Police and military bomb squads need to inspect, move and disarm suspect objects while their people stay behind cover. They need a wheeled bomb disposal robot with an arm, driven by radio or over a tether. It works in streets, car parks and buildings, picks objects off the floor, and reaches over a car's sill and down inside. It stands in rain and is hosed down afterwards.

The buyer is the workshop that equips and maintains one force's vehicles. It adapts each robot to that force's tools and radio procedures, and repairs it for years, so units must come out without stripping the whole machine. It is a premium product: dependable function comes before price, but ten a year must carry all preparation costs.

The robot carries the force's existing disruptor, which has a 56 mm round body, weighs 4.2 kg and is fired electrically. A lost radio link or a pressed stop must halt the wheels and the arm and block firing.

| Need | Target or limit |
|---|---|
| Quantity | 10 a year |
| Load at full reach over the nose | 50 kg |
| Load at full reach to the side, level ground | 15 kg |
| Reach ahead of the front wheels | at least 1.4 m |
| Gripper opening | at least 240 mm |
| Width, for doorways | at most 850 mm |
| Length, arm not counted | at most 1,650 mm |
| Height, arm and camera lowered | at most 1,250 mm |
| Mass | at most 550 kg |
| Clear height under the body | at least 60 mm |
| Speed on the level | at least 2 km/h |
| Loading ramp | 20° |
| Overview camera, raised | at least 1.5 m above ground |
| Supply and duty | 24 V, 4 h of mixed work |

## Design

**What the load asks**

1. **Full reach sets the arm.** I plan 2,666 mm from shoulder to jaw tips, with the load's centre at 2,596 mm. Fifty kilograms there gives 50 × 9.81 × 2.596 = 1,270 N m at the shoulder, before the arm's own weight.

2. **The nose must stay down.** The load hangs 1.67 m ahead of the front axle: 83 kg m. At an estimated 450 kg, with the centre of mass 0.44 m behind that axle, the robot holds back 198 kg m. To the side the base is only 364 mm from middle to tyre edge, hence the smaller load there.

**A narrow base that does not rock**

3. **Six driven wheels.** Four 350 mm wheels over the same length would leave 730 mm between tyres, where the edge of a 120 mm kerb would strike the belly, 75 mm up. Six leave 190 mm. A 185 mm idler fills each gap, 45 mm clear of flat ground.

4. **Rigid axles.** Sprung axles would follow rough ground better, but the hull would tilt whenever the arm moved a load. The price is scrubbing in turns.

5. **One motor a side, with chains.** Six motors of this size would weigh 96 kg; two weigh 32 kg. Each 1 kW motor turns at 3,000 rpm through 50:1 and sprockets of 15 and 24 teeth. That gives 37.5 rpm, or 2.5 km/h, and 200 N m a side. A 550 kg robot on a 20° ramp needs 1,850 N; the tyres deliver 400 / 0.175 = 2,290 N. The end axle housings slide 8 mm to tighten the axle chains.

6. **Bearings for chain pull.** Both chains at peak load a rear inner bearing with about 15 kN. The 32007 tapered bearing has a static rating of 54 kN.

**Where the arm stands**

7. **Turret at the rear, batteries in the nose.** The turret's axis lies 290 mm behind the middle axle. Over that axle it would reach further, but the load's tipping moment would rise from 83 to 98 kg m and the slewing drive's seat would stand where the battery posts are.

8. **Slewing drive.** On a 10° cross slope, load and arm (estimated at 90 kg, 1 m out) ask about 2,100 × sin 10° = 365 N m. The worm drive gives 600 N m at 10°/s.

9. **Oil stays above the turret.** Pump and valves stand inside the column, so no hose crosses the turning joint. A slip ring passes the pump's 43 A and the data.

**Four segments that fold into one another**

10. **Three joints beyond the shoulder.** A single elbow and wrist would reach the same points, but leave no choice of elbow height over a car's sill. The segments are 152, 138, 124 and 110 mm wide, with 2 mm between neighbouring side faces.

11. **Cylinders, not gear motors.** The slewing drive weighs 27 kg for 600 N m. The first elbow's cylinder weighs 5 kg and gives 1,600 N m; pump and valves add 12 kg, shared by all cylinders. At 160 bar, on the shortest levers and less a tenth for friction:

| Joint | Bore | Available | From 50 kg alone |
|---|---|---|---|
| Shoulder | 2 × 40 mm | 4,010 N m | 1,270 N m |
| First elbow | 50 mm | 1,600 N m | 870 N m |
| Second elbow | 40 mm | 1,060 N m | 610 N m |
| Wrist | 32 mm | 830 N m | 290 N m |

The arm's weight brings the first elbow to about 1,520 N m, the tightest joint. Load-holding valves keep each joint up if a hose fails. Holding the object when a gripper hose bursts is missed: in the model, the jaws' check valves still sit in the valve bank, so the object could drop. Before release they must move to the rotary union's hose ports, where they keep the jaws shut whichever hose bursts. Which valve has room there in the fourth segment, and how its oil ways join the union's, has to be worked out.

12. **Welded S355 plate.** The segments have 5 mm sides. A floor and two webs close the first into a box against twisting. A turret stall stresses it to an estimated 335 MPa against a yield of 355, which rules out welded aluminium. Six per cent on an estimate doesn't show that the steel holds either: the stress at the welds has to be worked out before release.

13. **Open hinges.** Each hinge has two short pins instead of a through shaft: 35 mm at the shoulder, 25 mm beyond. Hoses and cables pass between them, tied on both sides of each joint: twelve 6 mm hoses at the shoulder, two at the wrist.

**Holding and turning the object**

14. **Gripper.** A 40 mm cylinder moves two hooked jaws through links. They open 269 mm at the tips. Closing force at the rod is 0.9 × 942 mm² × 16 MPa = 13.6 kN.

15. **Roll.** Fifty kilograms held 100 mm off the axis needs 49 N m. The 60 W motor, its 156:1 gearhead and an 18:54 gear pair give 50 N m, or 58 for short turns at the current limit; to be tried under load. A rotary union feeds the cylinder, so roll is endless.

**Power, stopping and sight**

16. **Supply.** Two 12 V, 140 Ah batteries hold 3.36 kWh, which allows a mean of at most 840 W over four hours, and in practice less, because lead-acid batteries give up less of their charge when emptied that fast.

17. **Stop circuit.** A latched relay feeds the main contactor, the brake supply and the tool. The stop button, the radio's stop contact and a watchdog each drop it. Radio and cameras stay on.

18. **Camera mast.** A two-stage mast rises 650 mm, so the camera stands low in transport and sees over the column and a level arm at work.

**Making ten a year**

- Hull: 5052 sheet, laser-cut, folded and welded, with sawn 6061 bars. No moulds.
- Arm and column: laser-cut S355, welded; hinge seats are bored in line afterwards, because welding moves them.
- Axles, wheel-bearing housings, hinge pins and gripper cylinder: turned. Cylinder pins: cut from bright bar. All pins are hardened and ground.
- Rims: sand-cast A356, turned all over. Sixty a year share one pattern.
- Column collar: printed from nylon powder, since ten a year would not repay a mould for its hollow, sloped form.
- Bought: motors, slewing drive, arm cylinders, pump, valves, chains, tyres, bearings, cameras, radio and mast.

**Assembly and service**

1. Weld and paint the hull, column and segments.
2. Fit axle units, idlers, sprockets, motors and chains. Tighten the axle chains, then the motor chains. Fit the wheels.
3. Lower in batteries, power shelf and main board; bolt in the slewing drive; wire the hull.
4. Bolt on the column, fit the hydraulics inside it, then slide the two deck halves in beneath it.
5. Pin on the arm from the shoulder outward and lay its hoses and cables, then fit roll unit, cylinders and gripper.
6. Connect the arm's hoses and cables; fit tools, covers, tray and mast; bleed and test.

The deck halves come out with the arm in place. The rear panel lifts with its leads plugged in.

**Check against the brief**

- Quantity: met; every process suits ten sets.
- 50 kg over the nose: met by calculation with the arm straight, at 134 of 160 bar in the first elbow. With that elbow fully raised, 5% spare on an estimated arm weight is too little to count as shown: the arm must be weighed and the sum redone. To be proof-loaded.
- 15 kg to the side: to be tested. I estimate tipping at 33 kg.
- Reach: met, 1.56 m ahead of the tyres. With two segments level and the rest 53° down, the tips touch the floor.
- Reaching into a car: to be tested.
- Gripper opening: met, 269 mm.
- Width: met, 736 mm over the rims.
- Length: met, 1.47 m with the mast camera turned back.
- Height: met, about 1.1 m.
- Mass: met on the 450 kg estimate; a full tally may end nearer 480 kg. To be weighed.
- Clear height: met, 70 mm under the drain valve; only the idler wheels hang lower.
- Speed: met, 2.5 km/h. Ramp: met by calculation, 2,290 N; to be driven.
- Camera: met, 1.71 m.
- 24 V: met. Four hours: to be tested on a real duty cycle.
- Disruptor: mounting met; two clamps are bored for its 56 mm body. Firing current, with little to spare by estimate, blocked firing, stop and lost link: to be tested, once the firing capacitors are sized for the force's disruptor.
- Rain, hosing, control by radio and tether, adapting to other tools and radio procedures, and ease of repair: to be tested.
- Price: not costed.

**Trade-offs and open points**

- Turning on the spot on dry concrete takes an estimated 270 N m a side, above the continuous 200 and below the 300 peak, so only briefly. At 480 kg it would take 288, so the final mass decides whether the gearing must change.
- The load limits, the limits that keep the arm off the hull, the mast and the floor, and the rule that the turret passes 125° only with the arm raised and the mast down, depend on control software still to be written. Without the limits, 50 kg swung from the nose to the side would tip the robot, so this software must also stop arm and turret when one of its sensors fails, and be proved with test loads all round before anyone uses the robot.
- Still open: a turret stall with the second elbow fully folded may leave about 1.4 mm of permanent set at the gripper. The turret bridge's 15 A limit must come down while that elbow is folded; how far has to be worked out.
- The second segment's 4 mm belly cover carries twist; the arm must not work without it.
- Charging at 8 A takes at least 140 / 8 = 17.5 h.

design.py (build123d, millimetres) builds the pieces and their assembly, and ends with product, the parts list, where each made piece names the folder of its shop programs. Part 1 of 6:

FILE: design.py
"""AUNAV six-wheeled bomb disposal robot with a four-segment electro-hydraulic arm. x to the nose, z up, its right side at -y."""

import math
from contextlib import contextmanager

from build123d import *


# ---------------------------------------------------------------- standards
PITCH = {3: 0.5, 4: 0.7, 5: 0.8, 6: 1, 8: 1.25, 10: 1.5, 12: 1.75, 14: 1.5, 16: 1.5, 20: 1.5, 22: 1.5, 30: 1.5}  # ISO 261; fine from M14
CLEAR = {3: 3.4, 4: 4.5, 5: 5.5, 6: 6.6, 8: 9, 10: 11, 12: 13.5}  # ISO 273
CAP_HEAD = {3: (5.5, 2.5), 4: (7, 3), 5: (8.5, 4), 6: (10, 5), 8: (13, 6), 10: (16, 8), 12: (18, 10)}  # ISO 4762: head, key
BUTTON_HEAD = {3: (5.7, 2), 4: (7.6, 2.5), 5: (9.5, 3), 6: (10.5, 4), 8: (14, 5), 10: (17.5, 6)}  # ISO 7380: head, key
SUNK_HEAD = 2.24  # ISO 10642, times d
KEY_W, KEY_H, KEY_SEAT, KEY_RISE = 8, 7, 4, 3.3  # DIN 6885 A 8 x 7
SLIP, RUN, TIGHT = 0.03, 0.06, 0.01  # taken off a shaft to push or to run, added to it under a bearing
SEAT_GRIP, CUP_GRIP = 0.02, 0.04  # a seat in aluminium is so much smaller than a ball bearing (N7) or a roller bearing's cup (P7)
WELD_PLAY = 0.4  # each side of a piece that goes between welded, painted walls
CLINCH_HOLE = 6.4  # for a self-clinching nut M5
WASHER_M8 = (8.4, 16, 1.6)  # ISO 7089
SLIT = 2  # of a clamp
CABLE_GLAND, GLAND_PITCH = {12: (14, 19, 6, 6.6), 16: (20, 26, 10, 6.4), 20: (24, 24, 7, 11)}, 1.5  # EN 60423: flats, height, thread's length, bore

# ---------------------------------------------------------------- hull
HULL_HALF, SIDE_T, TUB_T, COVER_T, GASKET_T = 220, 8, 6, 4, 2
HULL_IN = HULL_HALF - SIDE_T
REAR, KNEE, FRONT, BELLY, DECK, CHIN = -665, 115, 685, 75, 435, 50
FLOOR, SIDE_TOP = BELLY + TUB_T, DECK - COVER_T - GASKET_T
NOSE_SLOPE, NOSE_LONG, LIP_TURN, LIP_LONG, LIP_SCREW = 12, 560, 60, 64, 30
LIP_SCREWS_Y = (-185, 0, 185)
RAIL, RAIL_START = 15, REAR + TUB_T + 0.5  # square bar under the covers
RAIL_Y = HULL_IN - RAIL / 2
TRAY_SCREWS_X, DECK_SCREWS_X = (-590, -510), [-465 + 70 * k for k in range(9)]
NOSE_RAIL, NOSE_SCREWS_X = (2, 552), (90, 300, 510)
BUMPER_OUT, BUMPER_Z = 18, 133  # the tyres stand ahead of bumper, camera and lamps
GASKET_FREE, GASKET_W = 2.5, 7  # squeezed by a fifth when the cover lands on metal
SEAM, SEAM_FREE, DECK_HOLE, FELT = 4, 5, 236, (238, 249, 8)
DOUBLER_AT, DOUBLER_T, DOUBLER_SCREWS = (-85, 377), 10, [(x, z) for x in (-70, 0, 70) for z in (-28, 28)]
TOW_Z, TOW_HALF, TOW_OUT, TOW_T, TOW_SCREWS = 345, (35, 60), 55, 6, (20, 28)
EYES_AT, EYE_SCREWS_Z = [(175, 395), (-70, 395)], (-22, 22)
BULKHEADS_X, BULKHEAD_T, BULKHEAD_TOP = (-46, 520), 12, 325
CHAIN_WAY, TRUNK_Z = (70, 100, 256), 302  # where chains and cables pass a bulkhead
LEDGE_X, LEDGE_W, LEDGE_H, LEDGE_TOP, LEDGE_Y = (-645, -135), 40, 20, 340, 183
SEAT_LONG, SEAT_HALF, SEAT_T, SEAT_SCREWS_X = 300, 195, 20, (-130, -45, 45, 130)
CLEAT_X = (40, 440)
DRAIN_AT, GAS_OUTLETS, GAS_Z, GAS_NIPPLE = (-580, 0), [(560, -25), (560, 25)], 300, 20  # in the floor

# ---------------------------------------------------------------- wheels and their drive
TYRE_D, TYRE_W, TYRE_BLOCKS, WHEEL_Y = 350, 68, 28, 228
RIM_SEAT, RIM_LIP, RIM_LONG, RIM_WALL, RIM_WEB = 250, 262, 140, 6, (112, 124)
RIM_WINDOW, RIM_WINDOW_PCD, WHEEL_PCD, WHEEL_BOLTS, WHEEL_PILOT = 34, 120, 100, 5, 44
RIM_HOLE, RIM_HOLE_PCD = 10, 174
CHAIN_PITCH, CHAIN_ROLLER, CHAIN_INSIDE, CHAIN_WIDE, CHAIN_PLATE = 15.875, 10.16, 9.65, 16.6, 14.7  # ISO 606 10B-1
AXLE_TEETH, MOTOR_TEETH, AXLE_LINKS, MOTOR_LINKS = 24, 15, 92, 54
SPROCKET_T, SPROCKET_LONG, MOTOR_SPROCKET_LONG, SPROCKET_Y, ROW_STEP = 9, 60, 36, 194.5, 30
AXLE_STEP = (AXLE_LINKS - AXLE_TEETH) / 2 * CHAIN_PITCH
AXLES = {which: (k * AXLE_STEP, TYRE_D / 2) for which, k in (("rear", -1), ("middle", 0), ("front", 1))}  # level: it stands on all six wheels while the arm works
TAKE_UP, TAKE_UP_Y, NUT_PLATE_T = 8, HULL_HALF + 8, 8  # the end axles slide outward to tighten their chains
TAKE_UP_BLOCK, TAKE_UP_X, TAKE_UP_SCREWS_Z = (20, 20, 56), 465, (-18, 18)
AXLE_BEARING, IDLER_BEARING, AXLE_SEAL = (35, 62, 18), (20, 47, 14), (45, 62, 8)  # 32007 (C0 54 kN; both chains at their peak give it 15), 6204, DIN 3760
HOUSING_END, HOUSING_FLANGE, SPROCKET_BORE, AXLE_FILLET, CONE_BACK = 300, 14, 30, 1, 0.5  # a cone's small end stands so far inside its cup
INNER_SEAL_Y, INNER_CUP_Y, OUTER_CUP_Y = HULL_IN - AXLE_SEAL[2], HULL_IN + AXLE_BEARING[2], HOUSING_END - AXLE_SEAL[2] - AXLE_BEARING[2]
AXLE_HOUSING, IDLER_HOUSING = (74, 126, (26, 45), 8), (58, 92, (27.5, 27.5), 6)  # body, flange, screws' places, thread
HUB_BORE, HUB_FLANGE, HUB_KEY, SPROCKET_KEY = 25, 124, (321, 50), (165, 56)  # keys, two in each hub: middle, length
HUB_Y, HUB_FACE = OUTER_CUP_Y + AXLE_BEARING[2], WHEEL_Y + RIM_WEB[0]
HUB_END, WASHER_T, AXLE_THREAD, IDLER_THREAD = HUB_FACE + 10, 5, 23, 17
IDLER_D, IDLER_RIM, IDLER_W, IDLER_Y, IDLER_Z, IDLER_WEB = 185, 161, 80, 243, 138, (62, 76)
IDLERS_X = {"rear": -AXLE_STEP / 2, "front": AXLE_STEP / 2}
IDLER_WINDOW = [(26, -6, 5.5), (68, -18, 8), (68, 18, 8), (26, 6, 5.5)]
MOTOR_CENTRES, MOTOR_Y, MOTOR_FEET, MOTOR_FOOT, MOTOR_BOX_Z = 272.9, 78, (75, 60), (92, 73), 112
MOTOR_BAR, SLED_T, SLED_X, SLED_SLIDE = (30, 15, 300), 12, (-217, 165), 10  # each motor stands on a sled that is clamped clear of the turret's seat
SLED_SCREWS = [(x, s * y) for x, y in ((-193, MOTOR_FEET[1]), (142, 22)) for s in (-1, 1)]
MOTOR_X, MOTOR_Z, SLED_Z = AXLES["rear"][0] + MOTOR_CENTRES, AXLES["rear"][1], FLOOR + MOTOR_BAR[1]
MOTOR_BASE, JACK_X, JACK_T, JACK_BOLT = SLED_Z + SLED_T, SLED_X[1] + SLED_SLIDE, 12, 45  # the bolt that draws the sled forward
CHAIN_ROWS_Y = [SPROCKET_Y - row * ROW_STEP - SPROCKET_T / 2 for row in (0, 1)]

# ---------------------------------------------------------------- supply and electronics
BATTERY, BATTERY_X, BATTERY_Y, POST_X, POST_Y, POST_H = (550, 110, 240), -36, 55.5, 0, 28, 18
POST_Z, STUD_LONG, LUG_THICK, POST_FUSE_H, BUSH_T = FLOOR + BATTERY[2] + POST_H, 22, 2, 10, 1
POST_WINDOW, GUARD_T, BUFFER_T, BUFFER_Z = (POST_X - 20, POST_X + 40, 112), 2, 5, 275
ISOLATOR_AT, ISOLATOR_BODY, ISOLATOR_SCREWS = (60, 374), (30, 45), 22
SHELF_T, SHELF_HALF, SHELF_SCREWS_Y = 4, 185, (-150, 0, 150)
SHELF_Z, PADS_X = BULKHEAD_TOP + SHELF_T, (60, 440)
FUSE_BOX, CONTACTOR, DRIVER = (130, 230, -35, 150, 45), (305, 350, 95, 165, 38), (100, 250, -180, -60, 45)  # x, x, y, y, height
RETURN_DIODE = (305, 340, 10, 80, 32)
BOARD, BOARD_HOLES, STANDOFF = (160, 100, 1.6), [(x, y) for x in (-75, 0, 75) for y in (-45, 45)], 10
BOARD_SHELF_X, BOARD_SHELF_SCREWS_X, MAIN_BOARD = (-655, -545), (-630, -565), (-600, -20)

# ---------------------------------------------------------------- lamps, rear tray and mast
NOSE_CAMERA, NOSE_EYE_Z, HEAD_LAMP_Y, NOSE_CAMERA_SCREWS = (20, 170, 92), 188, 150, (70, 30)
DECK_LAMP = (35, 175)
TRAY_X, TRAY_H, TRAY_T, PANEL_T, TRAY_WINDOW = (-690, -485), 55, 2, 10, (-602, -532, 185)
TRAY_NOTCH = (-510, 105)  # leaves 29 mm for fingers where the column's corners pass
LATCH_AT, LATCH_SCREWS_Z = (-500, 392), (-10, 10)
PANEL_Z = DECK + TRAY_T + PANEL_T
GLANDS = {"mast": (-576, -165), "camera": (-576, -125), "lamp": (-576, -70), "radio": (-545, 90)}
SOCKETS, STOP_AT, REAR_LAMP_AT = {"charger": (-545, -160), "tether": (-545, -110)}, (-562, 166), (-668, -70)
VENT_AT = (-576, 10)  # evens out the air pressure
RADIO_AT, RADIO_FEET, RADIO_H, AERIALS_Y, AERIAL_LONG = (-640, 80), (24, 80), 262, (-45, -15, 15, 45), 320
RADIO_STUDS = [(RADIO_AT[0] + RADIO_FEET[0], RADIO_AT[1] + s * RADIO_FEET[1]) for s in (-1, 1)]  # these also hold the radio's front feet
PANEL_STUDS = [(RADIO_STUDS[0][0], y) for y in (-120, -60)] + [(-518, y) for y in (-120, -40, 40, 120)]  # draw the deck up to the panel along its window
PANEL_STUD_LONG, SPONGE_FREE = 30, 3  # closed-cell EPDM sponge, squeezed by a third
MAST_AT, MAST_D, MAST_H, MAST_ROD, MAST_STROKE, MAST_FEET = (-650, -175), 50, 515, 25, 650, 25
MAST_SLEEVE = 32  # the middle one of the three tubes
HEAD_Z, HEAD_T = PANEL_Z + MAST_H + 10, 6
GUIDE_OUT, GUIDE_D, GUIDE_LONG, GUIDE_T, GUIDE_PINCH, GUIDES_Z = 62, 16, 760, 16, 42, (635, 925)
GUIDE_ROD, GUIDE_TUBE_Z, GUIDE_FOOT_Z = 12, (200, 950), 210
TILT_RISE, MAST_LEAD_H, GUIDE_TIE = 84, 110, (-34, 19)
MOUNTS_X = [-480 + 130 * k for k in range(9)]
MOUNT_H, LAMP_STUD, SWITCH_DEEP = 7, 20, 26

# ---------------------------------------------------------------- turret and column (x from the turret's axis)
TURRET_X, SLEW_Z, FOOT_Z, FOOT_T = -290, LEDGE_TOP + SEAT_T, 441, 12
SLEW_PCD, FOOT_PCD, FOOT_BOLTS = 125, 200, [a + half for half in (0, 180) for a in (-35, -12, 12, 35, 82, 98)]
SLEW_NECK, WORM_Y, WORM_Z, WORM_RATIO = 230, 140, 395, 60
SLIP_RING_D, SLIP_RING_PCD, SLIP_ROTOR = 70, 86, (40, 32)  # the rotor's diameter and flats
FOOT_TOP, FOOT_HALF, COLUMN_R, SKIRT_T = FOOT_Z + FOOT_T, (125, 160), 30, 3
ROTOR_TOP, ROTOR_SEAL_T, FOOT_DRAINS = FOOT_TOP + 4, 2, (98, 133)  # water leaves the foot outside the felt ring
SHROUD_Z, SHROUD_TOP, SHROUD_T, SHROUD_SEAM = (489, 789), (45, 112), 2, 48
NOTCH_HALF, NOTCH_AT = 78, 258
CHEEK_IN, CHEEK_T, BACK_X, BACK_TOP = 78.5, 10, -FOOT_HALF[0] + SHROUD_T, 1027
CHEEK_OUT, HOOD_X, HEAD_TOP = CHEEK_IN + CHEEK_T, -160, 1092
CHEEK_WINDOW = [(-80, 620, 20), (40, 620, 20), (10, 745, 20), (-80, 745, 20)]
FRONT_SCREWS, BACK_SCREWS = (60, 150, 235), [(y, z) for y in (-55, 55) for z in (530, 750)]
COLLAR_Z, COLLAR_HALF, COLLAR_SCREWS = (791, 845), 115, [(-85, 810), (-5, 810)]
SWITCH_AT, KEY_SWITCH_AT, HORN_AT, HORN_SCREWS = (35, 80), (-32, 80), (-25, 225), (-22, 22)  # along the side, up the side
STAYS, HORN_PLATE_T = {"Lower": [(55, 12), (-85, 12)], "Upper": [(10, 282)]}, 4  # behind the shrouds' screws
SEAM_SCREW, SEAM_SCREWS_UP = 39, (183, 245)  # from the front face, and up the side
SEAM_STRIP, SEAM_STRIP_UP = (31, 58), (168, 262)
PUMP_DECK_Z, PUMP_DECK_T, PUMP_DECK_X, PUMP_DECK_SCREWS = 496, 12, (-111, 100), (-55, 75)
PUMP_Z, TANK_FRONT, TANK_TIE = PUMP_DECK_Z + PUMP_DECK_T, 65, 40
PUMP_FEET, VALVE_FEET = [(x, y) for x in (-25, 55) for y in (-45, 45)], [(-94, -50), (-94, 50)]
OIL_PIPES, OIL_PIPE_X, VALVE_TOP = [(-20, PUMP_Z + 113), (20, PUMP_Z + 113)], (-86, -37), PUMP_Z + 135
OIL_SEAT, OIL_RING, OIL_RING_IN = 10, (7, 1.5), 4  # a plugged-in pipe and its O-ring
VALVE_PORTS, PORT_HEAD_X = [(x, y) for y in (13, 37, 61) for x in (-101, -77)], -67  # on each side, a spanner apart
COILS = [f"{valve}_{way}" for valve in ("LIFT", "ELBOW1", "ELBOW2", "WRIST", "GRIP") for way in ("OUT", "IN")]
CASE_AT, CASE_HALF, CASE_H, CASE_WALL, CASE_FLOOR, CASE_R, CASE_PAD = (-22, 589), (91, 76), 33, 10, 4, 16, 4  # the arm board's sealed case on the left cheek
CASE_SCREWS, CASE_LAND, LID_T = [(x, y) for x in (-76, 76) for y in (-71, 71)], 6, 2
LID_SCREWS = [(s * x, s * y) for x, y in ((88, 0), (84, 69), (0, 73), (-84, 69)) for s in (-1, 1)]
ENTRY_Z, CASE_VENT_X = 15, -7
ENTRIES = {"firing": (-63, 1, 12), "valves": (-24, 1, 20), "wrist": (12, 1, 12), "speaker": (33, 1, 12), "sensors": (60, 1, 20),
           "switches": (-49, -1, 12), "power": (-28, -1, 12), "data": (14, -1, 12)}  # along the wall, upper or lower wall, gland

# ---------------------------------------------------------------- arm (each segment: x along it from its hinge, z up)
SHOULDER = (-100, 1060)
LONG = {1: 825, 2: 520, 3: 660, 4: 320}
HALF = {1: 76, 2: 69, 3: 62, 4: 55}
DEEP = {1: 128, 2: 112, 3: 110, 4: 112}
DROOP = {1: 8.5, 2: -8, 3: 9, 4: 0}  # each against the one before
WALL, EYE_R, TOP_Z, TOP_T, TOP_START, TOP_SHORT = 5, 33, 26, 4, 22, 36
HINGE = dict(pin=25, head=52, head_t=5, pcd=38, long=36, bush=28, flange=35, flange_t=1.5, spigot=38, boss=48, boss_long=20)
SHOULDER_HINGE = dict(pin=35, head=62, head_t=6, pcd=48, long=37, bush=39, flange=47, flange_t=2, spigot=48, boss=54, boss_long=24)
LUG_IN, LUG_T, MAGNET, SENSOR_IN, SENSOR_SCREWS = 29, 6, (48, 54, 8), 20, (-56, -44)  # the lugs stand 2 mm off the boss
PIN_D, PIN_BOSS, PIN_SPIGOT, PIN_BOSS_LONG, PULLER_THREAD = 20, 38, 30, 13.5, 12
PIN_SEAT, SET_TIP = (5.5, 1.5), 8.05  # a set screw stands in a seat in the pin, so far from its axis
PIN_PEG = (6.5, 2.5, 4)  # a hole for a peg spanner in the pin's end, opposite its seats: radius, diameter, depth
LIFT_PIN, LIFT_BASE, LIFT_Y, LIFT_EYE = (-45, 870), (640, -104), 44, 25
LIFT_LUGS_Y = [s * (LIFT_Y + k * (LIFT_EYE / 2 + 6)) for s in (-1, 1) for k in (-1, 1)]
BASE_PIN = {1: (470, -28), 2: (170, -40), 3: (265, -40)}
ROD_PIN = {2: (53, -70), 3: (62, -62), 4: (75, -85)}
CYLINDER = {0: (40, 25, 330, 476), 1: (50, 30, 130, 292), 2: (40, 20, 130, 286), 3: (32, 20, 165, 317)}  # bore, rod, stroke, closed
NIPPLE_X, NIPPLE_Y, NIPPLE_Z, NIPPLE_LONG, LIFT_NIPPLE = -6, 20, 29, 18, (68, (36, 58))  # hose ends on the cylinders
LOAD_SENSOR, LOAD_NETS = (50, 74), ("LOAD_RIGHT", "LOAD_LEFT")  # on each lift cylinder, behind its load-holding valve
BRIDGE_T, BRIDGE_DROP, BRIDGE_W, WIDE_BRIDGE_W, LANE, WIDE_LANE, TIE_SLOT, LEG_TIE = 2, 36, 80, 124, 21, 41, 3, 15
BRIDGES = {0: (790, 932), 1: (160, 375, LONG[1] - 115), 2: (75, 250, LONG[2] - 115), 3: (75, 335, LONG[3] - 115), 4: (70,)}
BELLY_T = {2: 4, 3: 2.5, 4: 2.5}  # the second closes its segment against twisting
BELLY_H, BELLY_SCREW = 24, 15
BELLY_X = {2: (135, 390), 3: (150, 430), 4: (125, 218)}
BELLY_SCREWS_X = {2: (150, 225, 300, 375), 3: (165, 290, 415), 4: (145, 200)}
TAPER_X, TAPER_Z = 240, -66
BOX_FLOOR_X, BOX_FLOOR_Z, HAND_HOLE_X = (185, 445), -76, 350  # closes the first segment to a box
BOX_WEBS_X, WEB_HOLE, WEB_HOLE_Z, WEB_SNIPE = (192, 392), 30, -1, 6
TIE_BARS, TIE_BAR_THREAD = {1: (692, -108), 2: (105, -78)}, 14
BLANK_SCREWS = [(x, -113) for x in (480, 555)]  # shut spare threads along the first segment
CAMERA_GROMMET, TOOL_GLAND, TOOL_GLAND_HOLE = (420, -35), (335, -42), 16.5
REEL_SEAT_X, REEL_EARS, REEL_PIN, REEL_SCREWS = (330, 550), 470, 8, [(x, y) for x in (350, 530) for y in (-40, 40)]

# ---------------------------------------------------------------- tool carrier on the third segment
RAIL_GAP, TOOL_RAIL_T, TOOL_RAIL_SCREWS = 14, 6, [(x, z) for x in (180, 380) for z in (2, -80)]
TOOL_FACE = -HALF[3] - RAIL_GAP - TOOL_RAIL_T
TOOL_AT, TOOL_D, TOOL_X = (TOOL_FACE - 36, -40), 56, (62, 730)
BREECH_X = 175  # its socket
BRACKETS_X, BRACKET_T, BRACKET_SCREWS_Z, PINCH = (70, 430), 25, (5, -74), 44
SIGHT_AT, SIGHT_D, SIGHT_END, FIRING_AT, FIRING_LONG = (TOOL_FACE - 16, 26), 16, 490, (TOOL_FACE - 24, -112), 70

# ---------------------------------------------------------------- gripper roll (x along the fourth segment)
ROLL_Z, ROLL_BLOCK_X, ROLL_BLOCK_HALF, ROLL_LAND, SPINDLE_THREAD = -18, 262, 43.5, 49, 13.5
ROLL_BEARING, ROLL_SEAL, FRONT_BEARING_X = (30, 55, 17), (40, 55, 7), 296  # 32006, DIN 3760
ROLL_SCREWS = [(x, ROLL_Z + z) for x in (289, 308) for z in (-33, 33)]
MODULE, PINION_TEETH, GEAR_TEETH, BACKLASH, GEAR_X, GEAR_W = 1.5, 18, 54, 0.1, 240, 16
PINION_Z = ROLL_Z - MODULE * (PINION_TEETH + GEAR_TEETH) / 2
ROLL_PLATE_X, ROLL_PLATE_T, ROLL_POSTS = 220, 6, [(y, ROLL_Z + z) for y in (-40, 40) for z in (-33, 33)]
ROLL_MOTOR_PCD, UNION_SCREWS_Y, SPINDLE_X, PINION_SCREW_X, GEAR_KEY = 40, (-30, 30), 229, 234, (252, 18)
PINION_BORE, PINION_KEY = 12, (4, 7.8)  # DIN 6885 4 x 4: width, and the keyway's floor from the axis
UNION_LONG, UNION_PORT_Y, UNION_GAP, BONDED_SEAL = 48, 12, 10, (16.7, 22, 1.5)  # a spanner reaches the rotor in the gap

# ---------------------------------------------------------------- gripper
FLANGE_X, FLANGE_D, FLANGE_PCD, FLANGE_PILOT = 334, 96, 80, 40  # six M8
BODY_D, BODY_LONG, BODY_BORE, BODY_RECESS, BODY_FLOOR, BODY_PCD = 66, 95, 40, 12, 20, 53
GALLERY_D, PLUG_D, PLUG_SEATS_Z, OIL_WAY = 5.3, 6, (7, 85), 8  # the gallery is drilled halfway from each face, and plugged at both
PORT_Z, INLET_Z, PORT_W, PORT_CUTTER, PORT_REACH = 75, 10, 3, 25, 25.5  # a disc cutter opens it to the bore and to the recess, so far from the axis
GLAND_D, GLAND_LONG, GLAND_STOP, RELIEF_Z = 41, 17, 6.5, 72.5  # the bore widens before the port
ROD_SEAL, SEAL_GROOVE, SEAL_COVER, WIPER_SEAT, GLAND_RING_Z = (28, 5), 6, (33, 8), 5, 4  # U-cup 20 x 28 x 5 and wiper 20 x 28 x 3.5/5
PISTON_LONG, GRIP_ROD, GRIP_ROD_LONG, ROD_HEAD_BACK, ROD_STUD, ROD_THREAD, RUN_OUT = 16, 20, 90, 28, 14, 17, 3
ROD_FLATS, FLATS_LONG, FLATS_RAMP, FLATS_R = 17, 9, 20, 6  # for a spanner, beyond the wiper's track
PISTON_SEAL, GUIDE_RING = (32.5, 3, 3.2), (36.9, 9, 4)  # grooves to ISO 7425-1 and ISO 10766: floor, start, width
CROSS_BACK, CROSS_BASE, CROSS_HALF, CROSS_HOLE, PIVOT_Z, PIVOT_D, JAW_SLOT_BACK = 42, 14, 27, 24, 52, 14, 17
JAW_LONG, JAW_T, JAW_PIN, JAW_OPEN, JAW_WIDEST = 190, 20, (62, -36), 10, 40
JAW_POCKET, JAW_POCKET_DEEP = (80, 131, 168), 26  # start, floor and hook
LINK_LONG, LINK_W, LINK_T, LINK_Z, LINK_PIN_D = 60, 28, 10, 15, 14
JAW_PLAY = 0.8  # each side: jaws and links keep the thickness of their rolled plate
LINK_Y = JAW_T / 2 + JAW_PLAY + LINK_T / 2
JAW_PIN_GRIP, LINK_PIN_GRIP = 2 * CROSS_HALF + 0.2, 2 * LINK_Y + LINK_T + 0.2


# ================================================================ features
X, Y, Z = Vector(1, 0, 0), Vector(0, 1, 0), Vector(0, 0, 1)
CUT, KEEP = Mode.SUBTRACT, Mode.INTERSECT
SIDES = {"right": -1, "left": 1}


def spot(axis, point, along):
    """The place of a point (y, z), (x, z) or (x, y) at a coordinate along x, y or z."""
    return Vector(*point[:"xyz".index(axis)], along, *point["xyz".index(axis):2])


def circle_of(pcd, count, start=0, centre=(0, 0)):
    angles = count if isinstance(count, list) else [start + 360 * k / count for k in range(count)]
    return [(centre[0] + pcd / 2 * math.cos(math.radians(a)), centre[1] + pcd / 2 * math.sin(math.radians(a))) for a in angles]


def corners_of(a, b, centre=(0, 0)):
    return [(centre[0] + i * a, centre[1] + j * b) for i in (-1, 1) for j in (-1, 1)]


def outline(points):
    """A sketch through corners (u, v) or (u, v, radius)."""
    corners = [p[:2] for p in points]
    if sum(a[0] * b[1] - a[1] * b[0] for a, b in zip(corners, corners[1:] + corners[:1])) < 0:
        corners.reverse()
    with BuildSketch() as sketch:
        Polygon(*corners, align=None)
        for u, v, radius in [p for p in points if len(p) > 2 and p[2]]:
            fillet(sketch.vertices().sort_by_distance((u, v, 0))[0], radius)
    return sketch.sketch


def oblong(u0, u1, v0, v1, radius=0):
    return outline([(u0, v0, radius), (u1, v0, radius), (u1, v1, radius), (u0, v1, radius)])


def folded(points, thick, radius):
    """The section of a folded sheet: points are the corners of its outer face, and it turns left at each."""
    points = [Vector(p) for p in points]
    normals = [Z.cross(b - a).normalized() for a, b in zip(points, points[1:])]
    inner = [p + (m + n) * (thick / (1 + m.dot(n))) for p, m, n in zip(points, normals[:1] + normals, normals + normals[-1:])]
    bends = [0] + [1] * (len(points) - 2) + [0]
    return outline([(p.X, p.Y, b * (radius + thick)) for p, b in zip(points, bends)] + [(p.X, p.Y, b * radius) for p, b in zip(inner, bends)][::-1])


def slab(axis, sketch, a, b, mode=Mode.ADD):
    """Extrudes a sketch along x, y or z, from a to b."""
    plane = {"x": Plane.YZ.offset(a), "y": Plane.XZ.offset(-a), "z": Plane.XY.offset(a)}[axis]
    extrude(plane * sketch, amount=abs(b - a), dir=spot(axis, (0, 0), math.copysign(1, b - a)), mode=mode)


def block(x0, x1, y0, y1, z0, z1, mode=Mode.ADD):
    with Locations(((x0 + x1) / 2, (y0 + y1) / 2, (z0 + z1) / 2)):
        Box(abs(x1 - x0), abs(y1 - y0), abs(z1 - z0), mode=mode)


def rounds(axis, points, d, a, b, mode=Mode.ADD):
    with Locations(*[Plane(spot(axis, p, (a + b) / 2), z_dir=spot(axis, (0, 0), 1)) for p in points]):
        Cylinder(d / 2, abs(b - a), mode=mode)


def holes(axis, points, d, a, b):
    rounds(axis, points, d, a, b, CUT)


def tapped(axis, points, size, mouth, floor):
    """Blind threads, each with its core hole three pitches deeper."""
    holes(axis, points, size, mouth, floor)
    holes(axis, points, size - PITCH[size], floor, floor + math.copysign(3 * PITCH[size], floor - mouth))


def countersunk(axis, points, size, face, back):
    with Locations(*[Plane(spot(axis, p, face), z_dir=spot(axis, (0, 0), face - back)) for p in points]):
        CounterSinkHole(CLEAR[size] / 2, SUNK_HEAD * size / 2, abs(face - back), 90)


def turned(profile, about=Axis.Z, mode=Mode.ADD):
    """Revolves a half section of (radius, length) points."""
    plane = Plane.XZ if about.direction.Z else Plane(about.position, x_dir=Z, z_dir=Z.cross(about.direction))
    revolve(plane * outline(profile), about, mode=mode)


def eased(profile):
    """A half section in which each corner (radius, length, c) is chamfered by c."""
    points = []
    for before, corner, after in zip(profile[-1:] + profile, profile, profile[1:] + profile[:1]):
        here = Vector(corner[:2])
        points += [tuple(here + (Vector(p[:2]) - here).normalized() * corner[2])[:2] for p in (before, after)] if len(corner) > 2 else [corner]
    return points


def key_seat(d, middle, long, sides=(1,)):
    """Closed seats for parallel keys on the +x or -x side of a shaft along z."""
    for s in sides:
        with BuildSketch(Plane.YZ.offset(s * (d / 2 - KEY_SEAT))) as seat:
            with Locations((0, middle)):
                SlotOverall(long, KEY_W, rotation=90)
        extrude(seat.sketch, amount=s * KEY_H, mode=CUT)


def slots(axis, points, d, travel, a, b):
    """Holes drawn out along x, by half the travel each way."""
    with BuildSketch(mode=Mode.PRIVATE) as sketch:
        with Locations(*points):
            SlotCenterToCenter(travel, d)
    slab(axis, sketch.sketch, a, b, CUT)


def drilled(point, d, mouth, floor):
    """A blind hole down z that ends in the drill's point."""
    holes("z", [point], d, floor, mouth)
    with Locations((*point, floor - 0.15 * d)):
        Cone(0, d / 2, 0.3 * d, mode=CUT)


def involute_gear(teeth, blank=False):
    """The outline of a spur gear of 20 degrees, with a tooth on +x, or of its blank."""
    pitch_r = MODULE * teeth / 2
    base, tip, root = pitch_r * math.cos(math.radians(20)), pitch_r + MODULE, pitch_r - 1.25 * MODULE
    unwound = lambda r: math.tan(math.acos(min(base / r, 1))) - math.acos(min(base / r, 1))
    half = lambda r: (math.pi * MODULE / 2 - BACKLASH) / 2 / pitch_r + unwound(pitch_r) - unwound(r)
    radii = [max(base, root) + (tip - max(base, root)) * k / 4 for k in range(5)]
    on = lambda r, k, side: Vector(r, 0).rotate(Axis.Z, 360 * k / teeth + side * math.degrees(half(r)))
    with BuildSketch() as gear:
        with BuildLine():
            for k in range(teeth):
                for side in (-1, 1):
                    Spline(*[on(r, k, side) for r in radii])
                    if root < base:
                        Line(on(root, k, side), on(base, k, side))
                ThreePointArc(on(tip, k, -1), on(tip, k, 0), on(tip, k, 1))
                ThreePointArc(on(root, k, 1), on(root, k + 0.5, 0), on(root, k + 1, -1))
        make_face()
        if blank:
            Circle(tip, mode=Mode.REPLACE)
    return gear.sketch


def facing(point, way, mark=None):
    """The place that stands a piece's z along way, and its x along mark."""
    return Location(Plane(point, x_dir=mark, z_dir=way))


def where(frame, *point):
    return (frame * Pos(*point)).position


def way_of(frame, direction):
    return (frame * Pos(direction)).position - frame.position


def side_view(frame, x, z=0):
    point = where(frame, x, 0, z)
    return point.X, point.Z


def link_reach(opening):
    """How far the links' inner pins stand ahead of the jaws' pivots."""
    x, z = side_view(Pos(0, 0, PIVOT_Z) * Rot(0, -opening, 0), *JAW_PIN)
    return x - math.sqrt(LINK_LONG ** 2 - (z - LINK_Z) ** 2), x, z


# ================================================================ frames
O = [(0, 0)]
HOME = Location()
NOSE = Pos(KNEE, 0, SIDE_TOP) * Rot(0, NOSE_SLOPE, 0)
LIP = Pos(NOSE_LONG, 0, 0) * Rot(0, LIP_TURN, 0)  # on the nose
LIP_END = (FRONT - side_view(NOSE, NOSE_LONG)[0]) / math.cos(math.radians(NOSE_SLOPE + LIP_TURN))
KEEL = [(REAR, BELLY + CHIN), (REAR + CHIN, BELLY), (FRONT - CHIN, BELLY), (FRONT, BELLY + CHIN), side_view(NOSE * LIP, LIP_END)]
REAR_SCREWS = corners_of(*TOW_SCREWS, (0, TOW_Z)) + [(y, z + up) for y, z in EYES_AT for up in EYE_SCREWS_Z]
TAKE_UP_SCREWS = [(s * TAKE_UP_X, MOTOR_Z + z) for s in (-1, 1) for z in TAKE_UP_SCREWS_Z]
TURRET = Pos(TURRET_X, 0, 0)
FRONT_LEAN, SIDE_LEAN = [math.degrees(math.atan2(a - b, SHROUD_Z[1] - SHROUD_Z[0])) for a, b in zip(FOOT_HALF, SHROUD_TOP)]
FRONT_FACE = Pos(FOOT_HALF[0], 0, SHROUD_Z[0]) * Rot(0, -FRONT_LEAN, 0)  # on the column: x out of the face, z up it
FLANK = {s: Pos(0, s * FOOT_HALF[1], SHROUD_Z[0]) * Rot(s * SIDE_LEAN, 0, 0) for s in (-1, 1)}
SEGMENT = {1: TURRET * Pos(SHOULDER[0], 0, SHOULDER[1]) * Rot(0, DROOP[1], 0)}
for n in (2, 3, 4):
    SEGMENT[n] = SEGMENT[n - 1] * Pos(LONG[n - 1], 0, 0) * Rot(0, DROOP[n], 0)
ROLL = SEGMENT[4] * Pos(0, 0, ROLL_Z)
HAND = ROLL * Pos(FLANGE_X + BODY_LONG + CROSS_BACK, 0, 0)
LINK_X = link_reach(JAW_OPEN)[0]
MAIN_PCB = Pos(*MAIN_BOARD, LEDGE_TOP + SHELF_T + STANDOFF) * Rot(0, 0, 90)
CASE = TURRET * facing(spot("y", CASE_AT, CHEEK_OUT), Y, -X)


def on_flank(back, up):
    """A point on the column's side that lies so far behind its front face."""
    lean = math.radians(FRONT_LEAN)
    return FOOT_HALF[0] - up * math.cos(math.radians(SIDE_LEAN)) * math.tan(lean) - back / math.cos(lean), up


SEAM_SCREWS = [on_flank(SEAM_SCREW, up) for up in SEAM_SCREWS_UP]


def unit_feet(unit):
    return [(x, y) for x in (unit[0] + 7, unit[1] - 7) for y in (unit[2] + 7, unit[3] - 7)]


def cylinder_pins(n):
    return [p for p in (ROD_PIN.get(n), BASE_PIN.get(n), LIFT_BASE if n == 1 else None) if p]


# ================================================================ hull
def side_plate(left):
    """Its edge stands over the rails, and stops the covers on their gaskets."""
    top, knee, brow = SIDE_TOP + GASKET_T, KNEE + GASKET_T * math.tan(math.radians(NOSE_SLOPE / 2)), NOSE_LONG - GASKET_T / math.tan(math.radians(LIP_TURN))
    with BuildPart() as side:
        slab("y", outline([(REAR, top), *[(*p, 10 + TUB_T) for p in KEEL], (*side_view(NOSE, brow, GASKET_T), 8), (knee, top)]), -SIDE_T / 2, SIDE_T / 2)
        for places, (body, _, screws_at, size) in (([AXLES["middle"]], AXLE_HOUSING), ([(x, IDLER_Z) for x in IDLERS_X.values()], IDLER_HOUSING)):
            holes("y", places, body + 0.4, -SIDE_T, SIDE_T)
            holes("y", [p for at in places for p in corners_of(*screws_at, at)], CLEAR[size], -SIDE_T, SIDE_T)
        sliding = [(s * (AXLE_STEP + TAKE_UP / 2), AXLES["front"][1]) for s in (-1, 1)]
        slots("y", sliding, AXLE_HOUSING[0] + 0.4, TAKE_UP, -SIDE_T, SIDE_T)
        slots("y", [p for at in sliding for p in corners_of(*AXLE_HOUSING[2], at)], CLEAR[8], TAKE_UP, -SIDE_T, SIDE_T)
        holes("y", TAKE_UP_SCREWS, CLEAR[8], -SIDE_T, SIDE_T)
        holes("y", [(LATCH_AT[0], LATCH_AT[1] + z) for z in LATCH_SCREWS_Z], 4, -SIDE_T, SIDE_T)
        if left:
            holes("y", [ISOLATOR_AT], 33, -SIDE_T, SIDE_T)
            holes("y", corners_of(ISOLATOR_SCREWS, ISOLATOR_SCREWS, ISOLATOR_AT), CLEAR[6], -SIDE_T, SIDE_T)
        holes("y", [(DOUBLER_AT[0] + x, DOUBLER_AT[1] + z) for x, z in DOUBLER_SCREWS], CLEAR[6], -SIDE_T, SIDE_T)
    return side.part


def make_hull_side():
    return side_plate(left=False)


def make_left_hull_side():
    return side_plate(left=True)


def make_side_doubler():
    """Stiffens the hull's side where the turret's ledge ends."""
    with BuildPart() as doubler:
        slab("y", oblong(-82, 82, -36, 36, 6), -DOUBLER_T / 2, DOUBLER_T / 2)
        holes("y", DOUBLER_SCREWS, 6, -DOUBLER_T, DOUBLER_T)
    return doubler.part


def make_tow_bracket():
    wide, high = TOW_HALF
    with BuildPart() as bracket:
        slab("y", folded([(-TOW_OUT, -high), (0, -high), (0, high), (-TOW_OUT, high)], TOW_T, 12), -wide, wide)
        holes("z", [(18 - TOW_OUT, 0)], 13, -high, high)
        holes("x", corners_of(*TOW_SCREWS), 6, -TOW_T, 0)
    return bracket.part


def make_hull_tub():
    with BuildPart() as tub:
        slab("y", folded([(REAR, SIDE_TOP), *KEEL, side_view(NOSE * LIP, 14)], TUB_T, 10), -HULL_IN, HULL_IN)
        holes("x", [(s * HEAD_LAMP_Y, NOSE_EYE_Z) for s in (-1, 1)], CLEAR[10], FRONT - TUB_T, FRONT)
        holes("x", [(0, NOSE_EYE_Z)], 24, FRONT - TUB_T, FRONT)
        holes("x", corners_of(*NOSE_CAMERA_SCREWS, (0, NOSE_EYE_Z)), CLEAR[6], FRONT - TUB_T, FRONT)
        holes("x", REAR_SCREWS, CLEAR[6], REAR, REAR + TUB_T)
        holes("z", [DRAIN_AT], 16, BELLY, FLOOR)
        holes("z", GAS_OUTLETS, 10, BELLY, FLOOR)
        with Locations(NOSE * LIP):
            holes("z", [(LIP_SCREW, y) for y in LIP_SCREWS_Y], 5, -TUB_T, 0)
    return tub.part


def make_bulkhead():
    way_y, way_low, way_high = CHAIN_WAY
    half = [(HULL_IN - 12, FLOOR), (HULL_IN, FLOOR + 12), (HULL_IN, way_low), (way_y, way_low, 10), (way_y, way_high, 10), (HULL_IN, way_high), (HULL_IN, TRUNK_Z - 16), (SHELF_HALF, TRUNK_Z - 16, 10), (SHELF_HALF, BULKHEAD_TOP)]
    with BuildPart() as bulkhead:
        slab("x", outline(half + [(-y, *rest) for y, *rest in half[::-1]]), -BULKHEAD_T / 2, BULKHEAD_T / 2)
        tapped("z", [(0, y) for y in SHELF_SCREWS_Y], 6, BULKHEAD_TOP, BULKHEAD_TOP - 15)
        holes("x", [(s * BATTERY_Y, GAS_Z) for s in (-1, 1)], 16, -BULKHEAD_T, BULKHEAD_T)  # for the gas hoses
    return bulkhead.part


def make_deck_rail():
    with BuildPart() as rail:
        block(RAIL_START, KNEE - 2, -RAIL / 2, RAIL / 2, -RAIL, 0)
        holes("z", [(x, 0) for x in (*TRAY_SCREWS_X, *DECK_SCREWS_X)], 6, -RAIL, 0)
    return rail.part


def make_nose_rail():
    with BuildPart() as rail:
        block(*NOSE_RAIL, -RAIL / 2, RAIL / 2, -RAIL, 0)
        holes("z", [(x, 0) for x in NOSE_SCREWS_X], 6, -RAIL, 0)
    return rail.part


def make_battery_cleat():
    with BuildPart() as cleat:
        block(*CLEAT_X, -RAIL / 2, RAIL / 2, 0, RAIL)
    return cleat.part


def make_ledge():
    """Alike on both sides of the hull: the right one lies upside down."""
    with BuildPart() as ledge:
        block(*LEDGE_X, HULL_IN - LEDGE_W - LEDGE_Y, HULL_IN - LEDGE_Y, -LEDGE_H / 2, LEDGE_H / 2)
        holes("z", [(TURRET_X + x, 0) for x in SEAT_SCREWS_X], 8, -LEDGE_H, LEDGE_H)
        holes("z", [(x, 0) for x in BOARD_SHELF_SCREWS_X], 6, -LEDGE_H, LEDGE_H)
    return ledge.part


def make_motor_bar():
    """Tapped for either end of the sleds."""
    wide, high, long = MOTOR_BAR
    with BuildPart() as bar:
        block(-wide / 2, wide / 2, -long / 2, long / 2, 0, high)
        holes("z", [(0, s * MOTOR_Y + y) for s in (-1, 1) for _, y in SLED_SCREWS], 8, 0, high)
    return bar.part


def make_motor_sled():
    with BuildPart() as sled:
        slab("z", oblong(*SLED_X, -MOTOR_FOOT[1], MOTOR_FOOT[1], 8), 0, SLED_T)
        slab("z", oblong(SLED_X[0] + 45, MOTOR_FEET[0], -38, 38, 20), 0, SLED_T, CUT)
        slots("z", SLED_SCREWS, CLEAR[8], 2 * SLED_SLIDE, 0, SLED_T)
        holes("z", corners_of(*MOTOR_FEET), 8, 0, SLED_T)
        tapped("x", [(0, SLED_T / 2)], 8, SLED_X[1], SLED_X[1] + JACK_T - JACK_BOLT)
    return sled.part


def make_jack_block():
    """A fork for the bolt that draws the sled along its slots, and then takes the chain's pull."""
    with BuildPart() as jack:
        slab("x", outline([(-35, FLOOR), (35, FLOOR), (20, MOTOR_BASE + 2, 3), (-20, MOTOR_BASE + 2, 3)]), 0, JACK_T)
        slab("x", oblong(-CLEAR[8] / 2, CLEAR[8] / 2, SLED_Z + (SLED_T - CLEAR[8]) / 2, MOTOR_BASE + 10, 4), 0, JACK_T, CUT)
    return jack.part


def make_axle_jack():
    """Screwed on from inside the hull; its set screw pushes an end axle's housing outward."""
    thick, out, high = TAKE_UP_BLOCK
    with BuildPart() as jack:
        block(-thick / 2, thick / 2, HULL_HALF, HULL_HALF + out, -high / 2, high / 2)
        holes("x", [(TAKE_UP_Y, 0)], 8, -thick, thick)
        holes("y", [(0, z) for z in TAKE_UP_SCREWS_Z], 8, HULL_HALF, HULL_HALF + out)
    return jack.part


def make_nut_plate():
    """Slides with an axle housing, and clamps the hull's side against its flange; the housing's spigot passes through it, so that it bears on the hull alone."""
    body, _, (across, up), _ = AXLE_HOUSING
    with BuildPart() as plate:
        slab("y", oblong(-body / 2 - 10, body / 2 + 10, -up - 10, up + 10, 10), -NUT_PLATE_T / 2, NUT_PLATE_T / 2)
        holes("y", O, body + 2, -NUT_PLATE_T, NUT_PLATE_T)
        holes("y", corners_of(across, up), 8, -NUT_PLATE_T, NUT_PLATE_T)
    return plate.part


def make_bumper():
    with BuildPart() as bumper:
        slab("z", outline([(0, -HULL_IN + 6), (BUMPER_OUT, -HULL_IN + 6, 15), (BUMPER_OUT, HULL_IN - 6, 15), (0, HULL_IN - 6)]), 0, TUB_T)
    return bumper.part


def make_turret_seat():
    with BuildPart() as seat:
        slab("z", oblong(-SEAT_LONG / 2, SEAT_LONG / 2, -SEAT_HALF, SEAT_HALF, 8), 0, SEAT_T)
        holes("z", O, SLIP_RING_D + 2, 0, SEAT_T)
        holes("z", circle_of(SLEW_PCD, 12, 15), CLEAR[12], 0, SEAT_T)
        holes("z", [(x, s * LEDGE_Y) for x in SEAT_SCREWS_X for s in (-1, 1)], CLEAR[8], 0, SEAT_T)
        tapped("z", circle_of(SLIP_RING_PCD, 4, 45), 5, 0, 12)
    return seat.part


def deck_half(start, end):
    """The deck is parted under the column, so that it comes off with the arm in place."""
    with BuildPart() as deck:
        block(start, end, -HULL_HALF, HULL_HALF, 0, COVER_T)
        holes("z", [(TURRET_X, 0)], DECK_HOLE, 0, COVER_T)
        if start < TRAY_WINDOW[0]:
            slab("z", tray_window(), 0, COVER_T, CUT)
            holes("z", PANEL_STUDS + RADIO_STUDS, 6, 0, COVER_T)
        holes("z", [(x, s * RAIL_Y) for x in (*TRAY_SCREWS_X, *DECK_SCREWS_X) if start < x < end for s in (-1, 1)], CLEAR[6], 0, COVER_T)
    return deck.part


def tray_window(more=0):
    back, front, half = TRAY_WINDOW
    return oblong(back - more, front + more, -half - more, half + more, 10 + more)


def make_rear_deck():
    return deck_half(REAR, TURRET_X - SEAM / 2)


def make_front_deck():
    return deck_half(TURRET_X + SEAM / 2, KNEE - SEAM / 2)


def seam_strip(long):
    with BuildPart() as strip:
        block(0, SEAM_FREE, -long / 2, long / 2, 0, COVER_T)
    return strip.part


def make_knee_strip():
    return seam_strip(2 * HULL_HALF)


def make_deck_strip():
    return seam_strip(HULL_HALF - DECK_HOLE / 2)


def make_nose_cover():
    top = GASKET_T + COVER_T
    brow = (COVER_T * math.cos(math.radians(LIP_TURN)) - top) / math.sin(math.radians(LIP_TURN))
    with BuildPart() as cover:
        slab("y", folded([side_view(LIP, LIP_LONG, COVER_T), side_view(LIP, brow, COVER_T), (1, top)], COVER_T, 6), -HULL_HALF, HULL_HALF)
        holes("z", [(x, s * RAIL_Y) for x in NOSE_SCREWS_X for s in (-1, 1)], CLEAR[6], 0, top)
        holes("z", [(DECK_LAMP[0], s * DECK_LAMP[1]) for s in (-1, 1)], CLEAR[10], 0, top)
        with Locations(LIP):
            holes("z", [(LIP_SCREW, y) for y in LIP_SCREWS_Y], CLEAR[5], 0, COVER_T)
    return cover.part


def make_deck_gasket():
    """Runs along both rails and over the rear wall."""
    with BuildPart() as gasket:
        block(REAR, KNEE, 0.5 - HULL_IN, HULL_IN - 0.5, -GASKET_FREE / 2, GASKET_FREE / 2)
        block(REAR + TUB_T, KNEE, RAIL - HULL_IN, HULL_IN - RAIL, -GASKET_T, GASKET_T, CUT)
        holes("z", [(x, s * RAIL_Y) for x in (*TRAY_SCREWS_X, *DECK_SCREWS_X) for s in (-1, 1)], CLEAR[6], -GASKET_T, GASKET_T)
    return gasket.part


def make_nose_gasket():
    with BuildPart() as gasket:
        block(0.1, NOSE_RAIL[1], -RAIL / 2, RAIL / 2 - 0.5, -GASKET_FREE / 2, GASKET_FREE / 2)
        holes("z", [(x, 0) for x in NOSE_SCREWS_X], CLEAR[6], -GASKET_T, GASKET_T)
    return gasket.part


def make_panel_gasket():
    """The tray's floor lies round it, and stops the panel."""
    with BuildPart() as gasket:
        slab("z", tray_window(GASKET_W), 0, SPONGE_FREE)
        slab("z", tray_window(), 0, SPONGE_FREE, CUT)
    return gasket.part


def post_window(more=0):
    back, front, half = POST_WINDOW
    return oblong(back - more, front + more, -half - more, half + more, 8 + more)


def make_post_guard():
    """Covers the shelf under the battery leads, and overhangs its window's edge."""
    with BuildPart() as guard:
        slab("z", oblong(BULKHEADS_X[0] + 10, DRIVER[0] - 5, 5 - SHELF_HALF, SHELF_HALF - 5, 6), 0, GUARD_T)
        slab("z", post_window(-3), 0, GUARD_T, CUT)
    return guard.part


def make_battery_buffer():
    """Presses the batteries against the front bulkhead."""
    with BuildPart() as buffer:
        block(0, BUFFER_T, -105, 105, -15, 15)  # squeezed by 1
    return buffer.part

def make_power_shelf():
    """Carries the power units and holds the batteries down."""
    with BuildPart() as shelf:
        slab("z", oblong(BULKHEADS_X[0] - 10, BULKHEADS_X[1] + 10, -SHELF_HALF, SHELF_HALF, 6), 0, SHELF_T)
        slab("z", post_window(), 0, SHELF_T, CUT)
        holes("z", [(x, y) for x in BULKHEADS_X for y in SHELF_SCREWS_Y], CLEAR[6], 0, SHELF_T)
        holes("z", [p for unit in (FUSE_BOX, CONTACTOR, RETURN_DIODE, DRIVER) for p in unit_feet(unit)], 4, 0, SHELF_T)
    return shelf.part


def make_battery_pad():
    with BuildPart() as pad:
        block(-15, 15, -105, 105, -5, 0)  # squeezed by 1
    return pad.part


def make_battery_link():
    reach = BATTERY_Y - POST_Y
    with BuildPart() as link:
        slab("z", oblong(-12, 12, -reach - 12, reach + 12, 8), 0, 3)
        holes("z", [(0, -reach), (0, reach)], CLEAR[8], 0, 3)
    return link.part


def make_board_shelf():
    with BuildPart() as shelf:
        slab("z", oblong(*BOARD_SHELF_X, -SEAT_HALF, SEAT_HALF, 6), 0, SHELF_T)
        holes("z", [(x, s * LEDGE_Y) for x in BOARD_SHELF_SCREWS_X for s in (-1, 1)], CLEAR[6], 0, SHELF_T)
        holes("z", [tuple(where(MAIN_PCB, x, y, 0)) for x, y in BOARD_HOLES], 3, 0, SHELF_T)
    return shelf.part


def circuit_board():
    with BuildPart() as board:
        block(-BOARD[0] / 2, BOARD[0] / 2, -BOARD[1] / 2, BOARD[1] / 2, 0, BOARD[2])
        holes("z", BOARD_HOLES, 3.2, 0, BOARD[2])
    return board.part


def make_main_board():
    return circuit_board()


def make_arm_board():
    return circuit_board()


# ================================================================ axles and wheels (in housings, axles and hubs, z is the distance from the hull's middle)
def bearing_housing(sizes, bore, start, inner_seat, outer_seat, hole):
    body, flange, (across, up), _ = sizes
    r, seat, land, face = body / 2, bore / 2, round(bore) / 2 - 3, HULL_HALF + HOUSING_FLANGE
    with BuildPart() as housing:
        turned(eased([(seat, start, 0.8), (r, start, 1), (r, HULL_HALF), (flange / 2, HULL_HALF, 0.5), (flange / 2, face, 1), (r, face, 2), (r, HOUSING_END, 1),
                      (seat, HOUSING_END, 0.8), (seat, outer_seat), (land, outer_seat), (land, inner_seat), (seat, inner_seat)]))
        holes("z", corners_of(up, across), hole, HULL_HALF, face)
    return housing.part


def make_axle_housing():
    """Packed with grease between its two seals."""
    return bearing_housing(AXLE_HOUSING, AXLE_BEARING[1] - CUP_GRIP, INNER_SEAL_Y, INNER_CUP_Y, OUTER_CUP_Y, CLEAR[AXLE_HOUSING[3]])


def make_idler_housing():
    return bearing_housing(IDLER_HOUSING, IDLER_BEARING[1] - SEAT_GRIP, HULL_IN, HULL_IN + IDLER_BEARING[2], HOUSING_END - IDLER_BEARING[2], IDLER_HOUSING[3])


def make_axle():
    start, end, collar = SPROCKET_Y - SPROCKET_LONG + 1, HUB_END - 1, AXLE_SEAL[0] / 2
    inner, journal, outer = (SPROCKET_BORE - SLIP) / 2, (AXLE_BEARING[0] + TIGHT) / 2, (HUB_BORE - SLIP) / 2
    shoulders = [(inner, SPROCKET_Y), (journal, HULL_IN), (outer, HUB_Y - 1)]
    profile = eased([(0, start), (inner, start, 1), shoulders[0], (collar, SPROCKET_Y, 0.5), (collar, HULL_IN, 1), shoulders[1], (journal, HUB_Y - 1, 1), shoulders[2], (outer, end, 1), (0, end)])
    with BuildPart() as axle:
        turned([(*p, AXLE_FILLET) if p in shoulders else p for p in profile])
        key_seat(SPROCKET_BORE, *SPROCKET_KEY, (-1, 1))
        key_seat(HUB_BORE, *HUB_KEY, (-1, 1))
        tapped("z", O, 10, start, start + AXLE_THREAD)
        tapped("z", O, 10, end, end - AXLE_THREAD)
    return axle.part


def make_idler_axle():
    start, seat, end = HULL_IN + 1, IDLER_Y + IDLER_WEB[0], IDLER_Y + IDLER_WEB[1] - 1
    journal, outer = (IDLER_BEARING[0] + TIGHT) / 2, (IDLER_BEARING[0] - SLIP) / 2
    with BuildPart() as axle:
        turned(eased([(0, start), (journal, start, 1), (journal, HOUSING_END), (13.5, HOUSING_END, 0.5), (13.5, seat, 0.5), (outer, seat), (outer, end, 1), (0, end)]))
        tapped("z", O, 8, start, start + IDLER_THREAD)
        tapped("z", O, 8, end, end - IDLER_THREAD)
    return axle.part


def sleeve(bore, outside, long):
    with BuildPart() as tube:
        rounds("z", O, outside, 0, long)
        holes("z", O, bore, 0, long)
    return tube.part


def make_axle_spacer():
    """Clamped between the cones; its length sets the bearings' play."""
    return sleeve(36, 42, OUTER_CUP_Y - INNER_CUP_Y + 2 * CONE_BACK)


def make_idler_spacer():
    return sleeve(21, 25, HOUSING_END - HULL_IN - 2 * IDLER_BEARING[2])


def make_axle_washer():
    return sleeve(CLEAR[10], 40, WASHER_T)


def make_idler_washer():
    return sleeve(CLEAR[8], 27, WASHER_T)


def make_wheel_hub():
    land, pilot = AXLE_SEAL[0] / 2, (WHEEL_PILOT - RUN) / 2
    with BuildPart() as hub:
        turned(eased([(HUB_BORE / 2, HUB_Y, 0.8), (land, HUB_Y, 1), (land, HOUSING_END + 4), (26, HOUSING_END + 10), (26, HUB_FACE - 13, 2), (HUB_FLANGE / 2, HUB_FACE - 13, 1),
                      (HUB_FLANGE / 2, HUB_FACE, 1), (pilot, HUB_FACE), (pilot, HUB_END, 1), (HUB_BORE / 2, HUB_END, 0.8)]))
        block(-HUB_BORE / 2 - KEY_RISE, HUB_BORE / 2 + KEY_RISE, -KEY_W / 2, KEY_W / 2, HUB_Y, HUB_END, CUT)
        holes("z", circle_of(WHEEL_PCD, WHEEL_BOLTS, 180 / WHEEL_BOLTS), 10, HUB_FACE - 13, HUB_FACE)
    return hub.part


def make_rim():
    seat, lip, (back, face) = RIM_SEAT / 2, RIM_LIP / 2, RIM_WEB
    with BuildPart() as rim:
        turned(eased([(seat - RIM_WALL, 0, 1), (seat, 0, 2), (seat, 2 * TYRE_W), (lip, 2 * TYRE_W, 0.5), (lip, RIM_LONG, 1.5), (122, RIM_LONG), (117, face + 7), (105, face + 7), (96, face),
                      (WHEEL_PILOT / 2, face, 1), (WHEEL_PILOT / 2, back, 1), (seat - RIM_WALL, back, 5)]))
        holes("z", circle_of(RIM_WINDOW_PCD, WHEEL_BOLTS), RIM_WINDOW, back, face)
        holes("z", circle_of(RIM_HOLE_PCD, 2, 90), RIM_HOLE, back, face)
        holes("z", circle_of(WHEEL_PCD, WHEEL_BOLTS, 180 / WHEEL_BOLTS), CLEAR[10], back, face)
    return rim.part
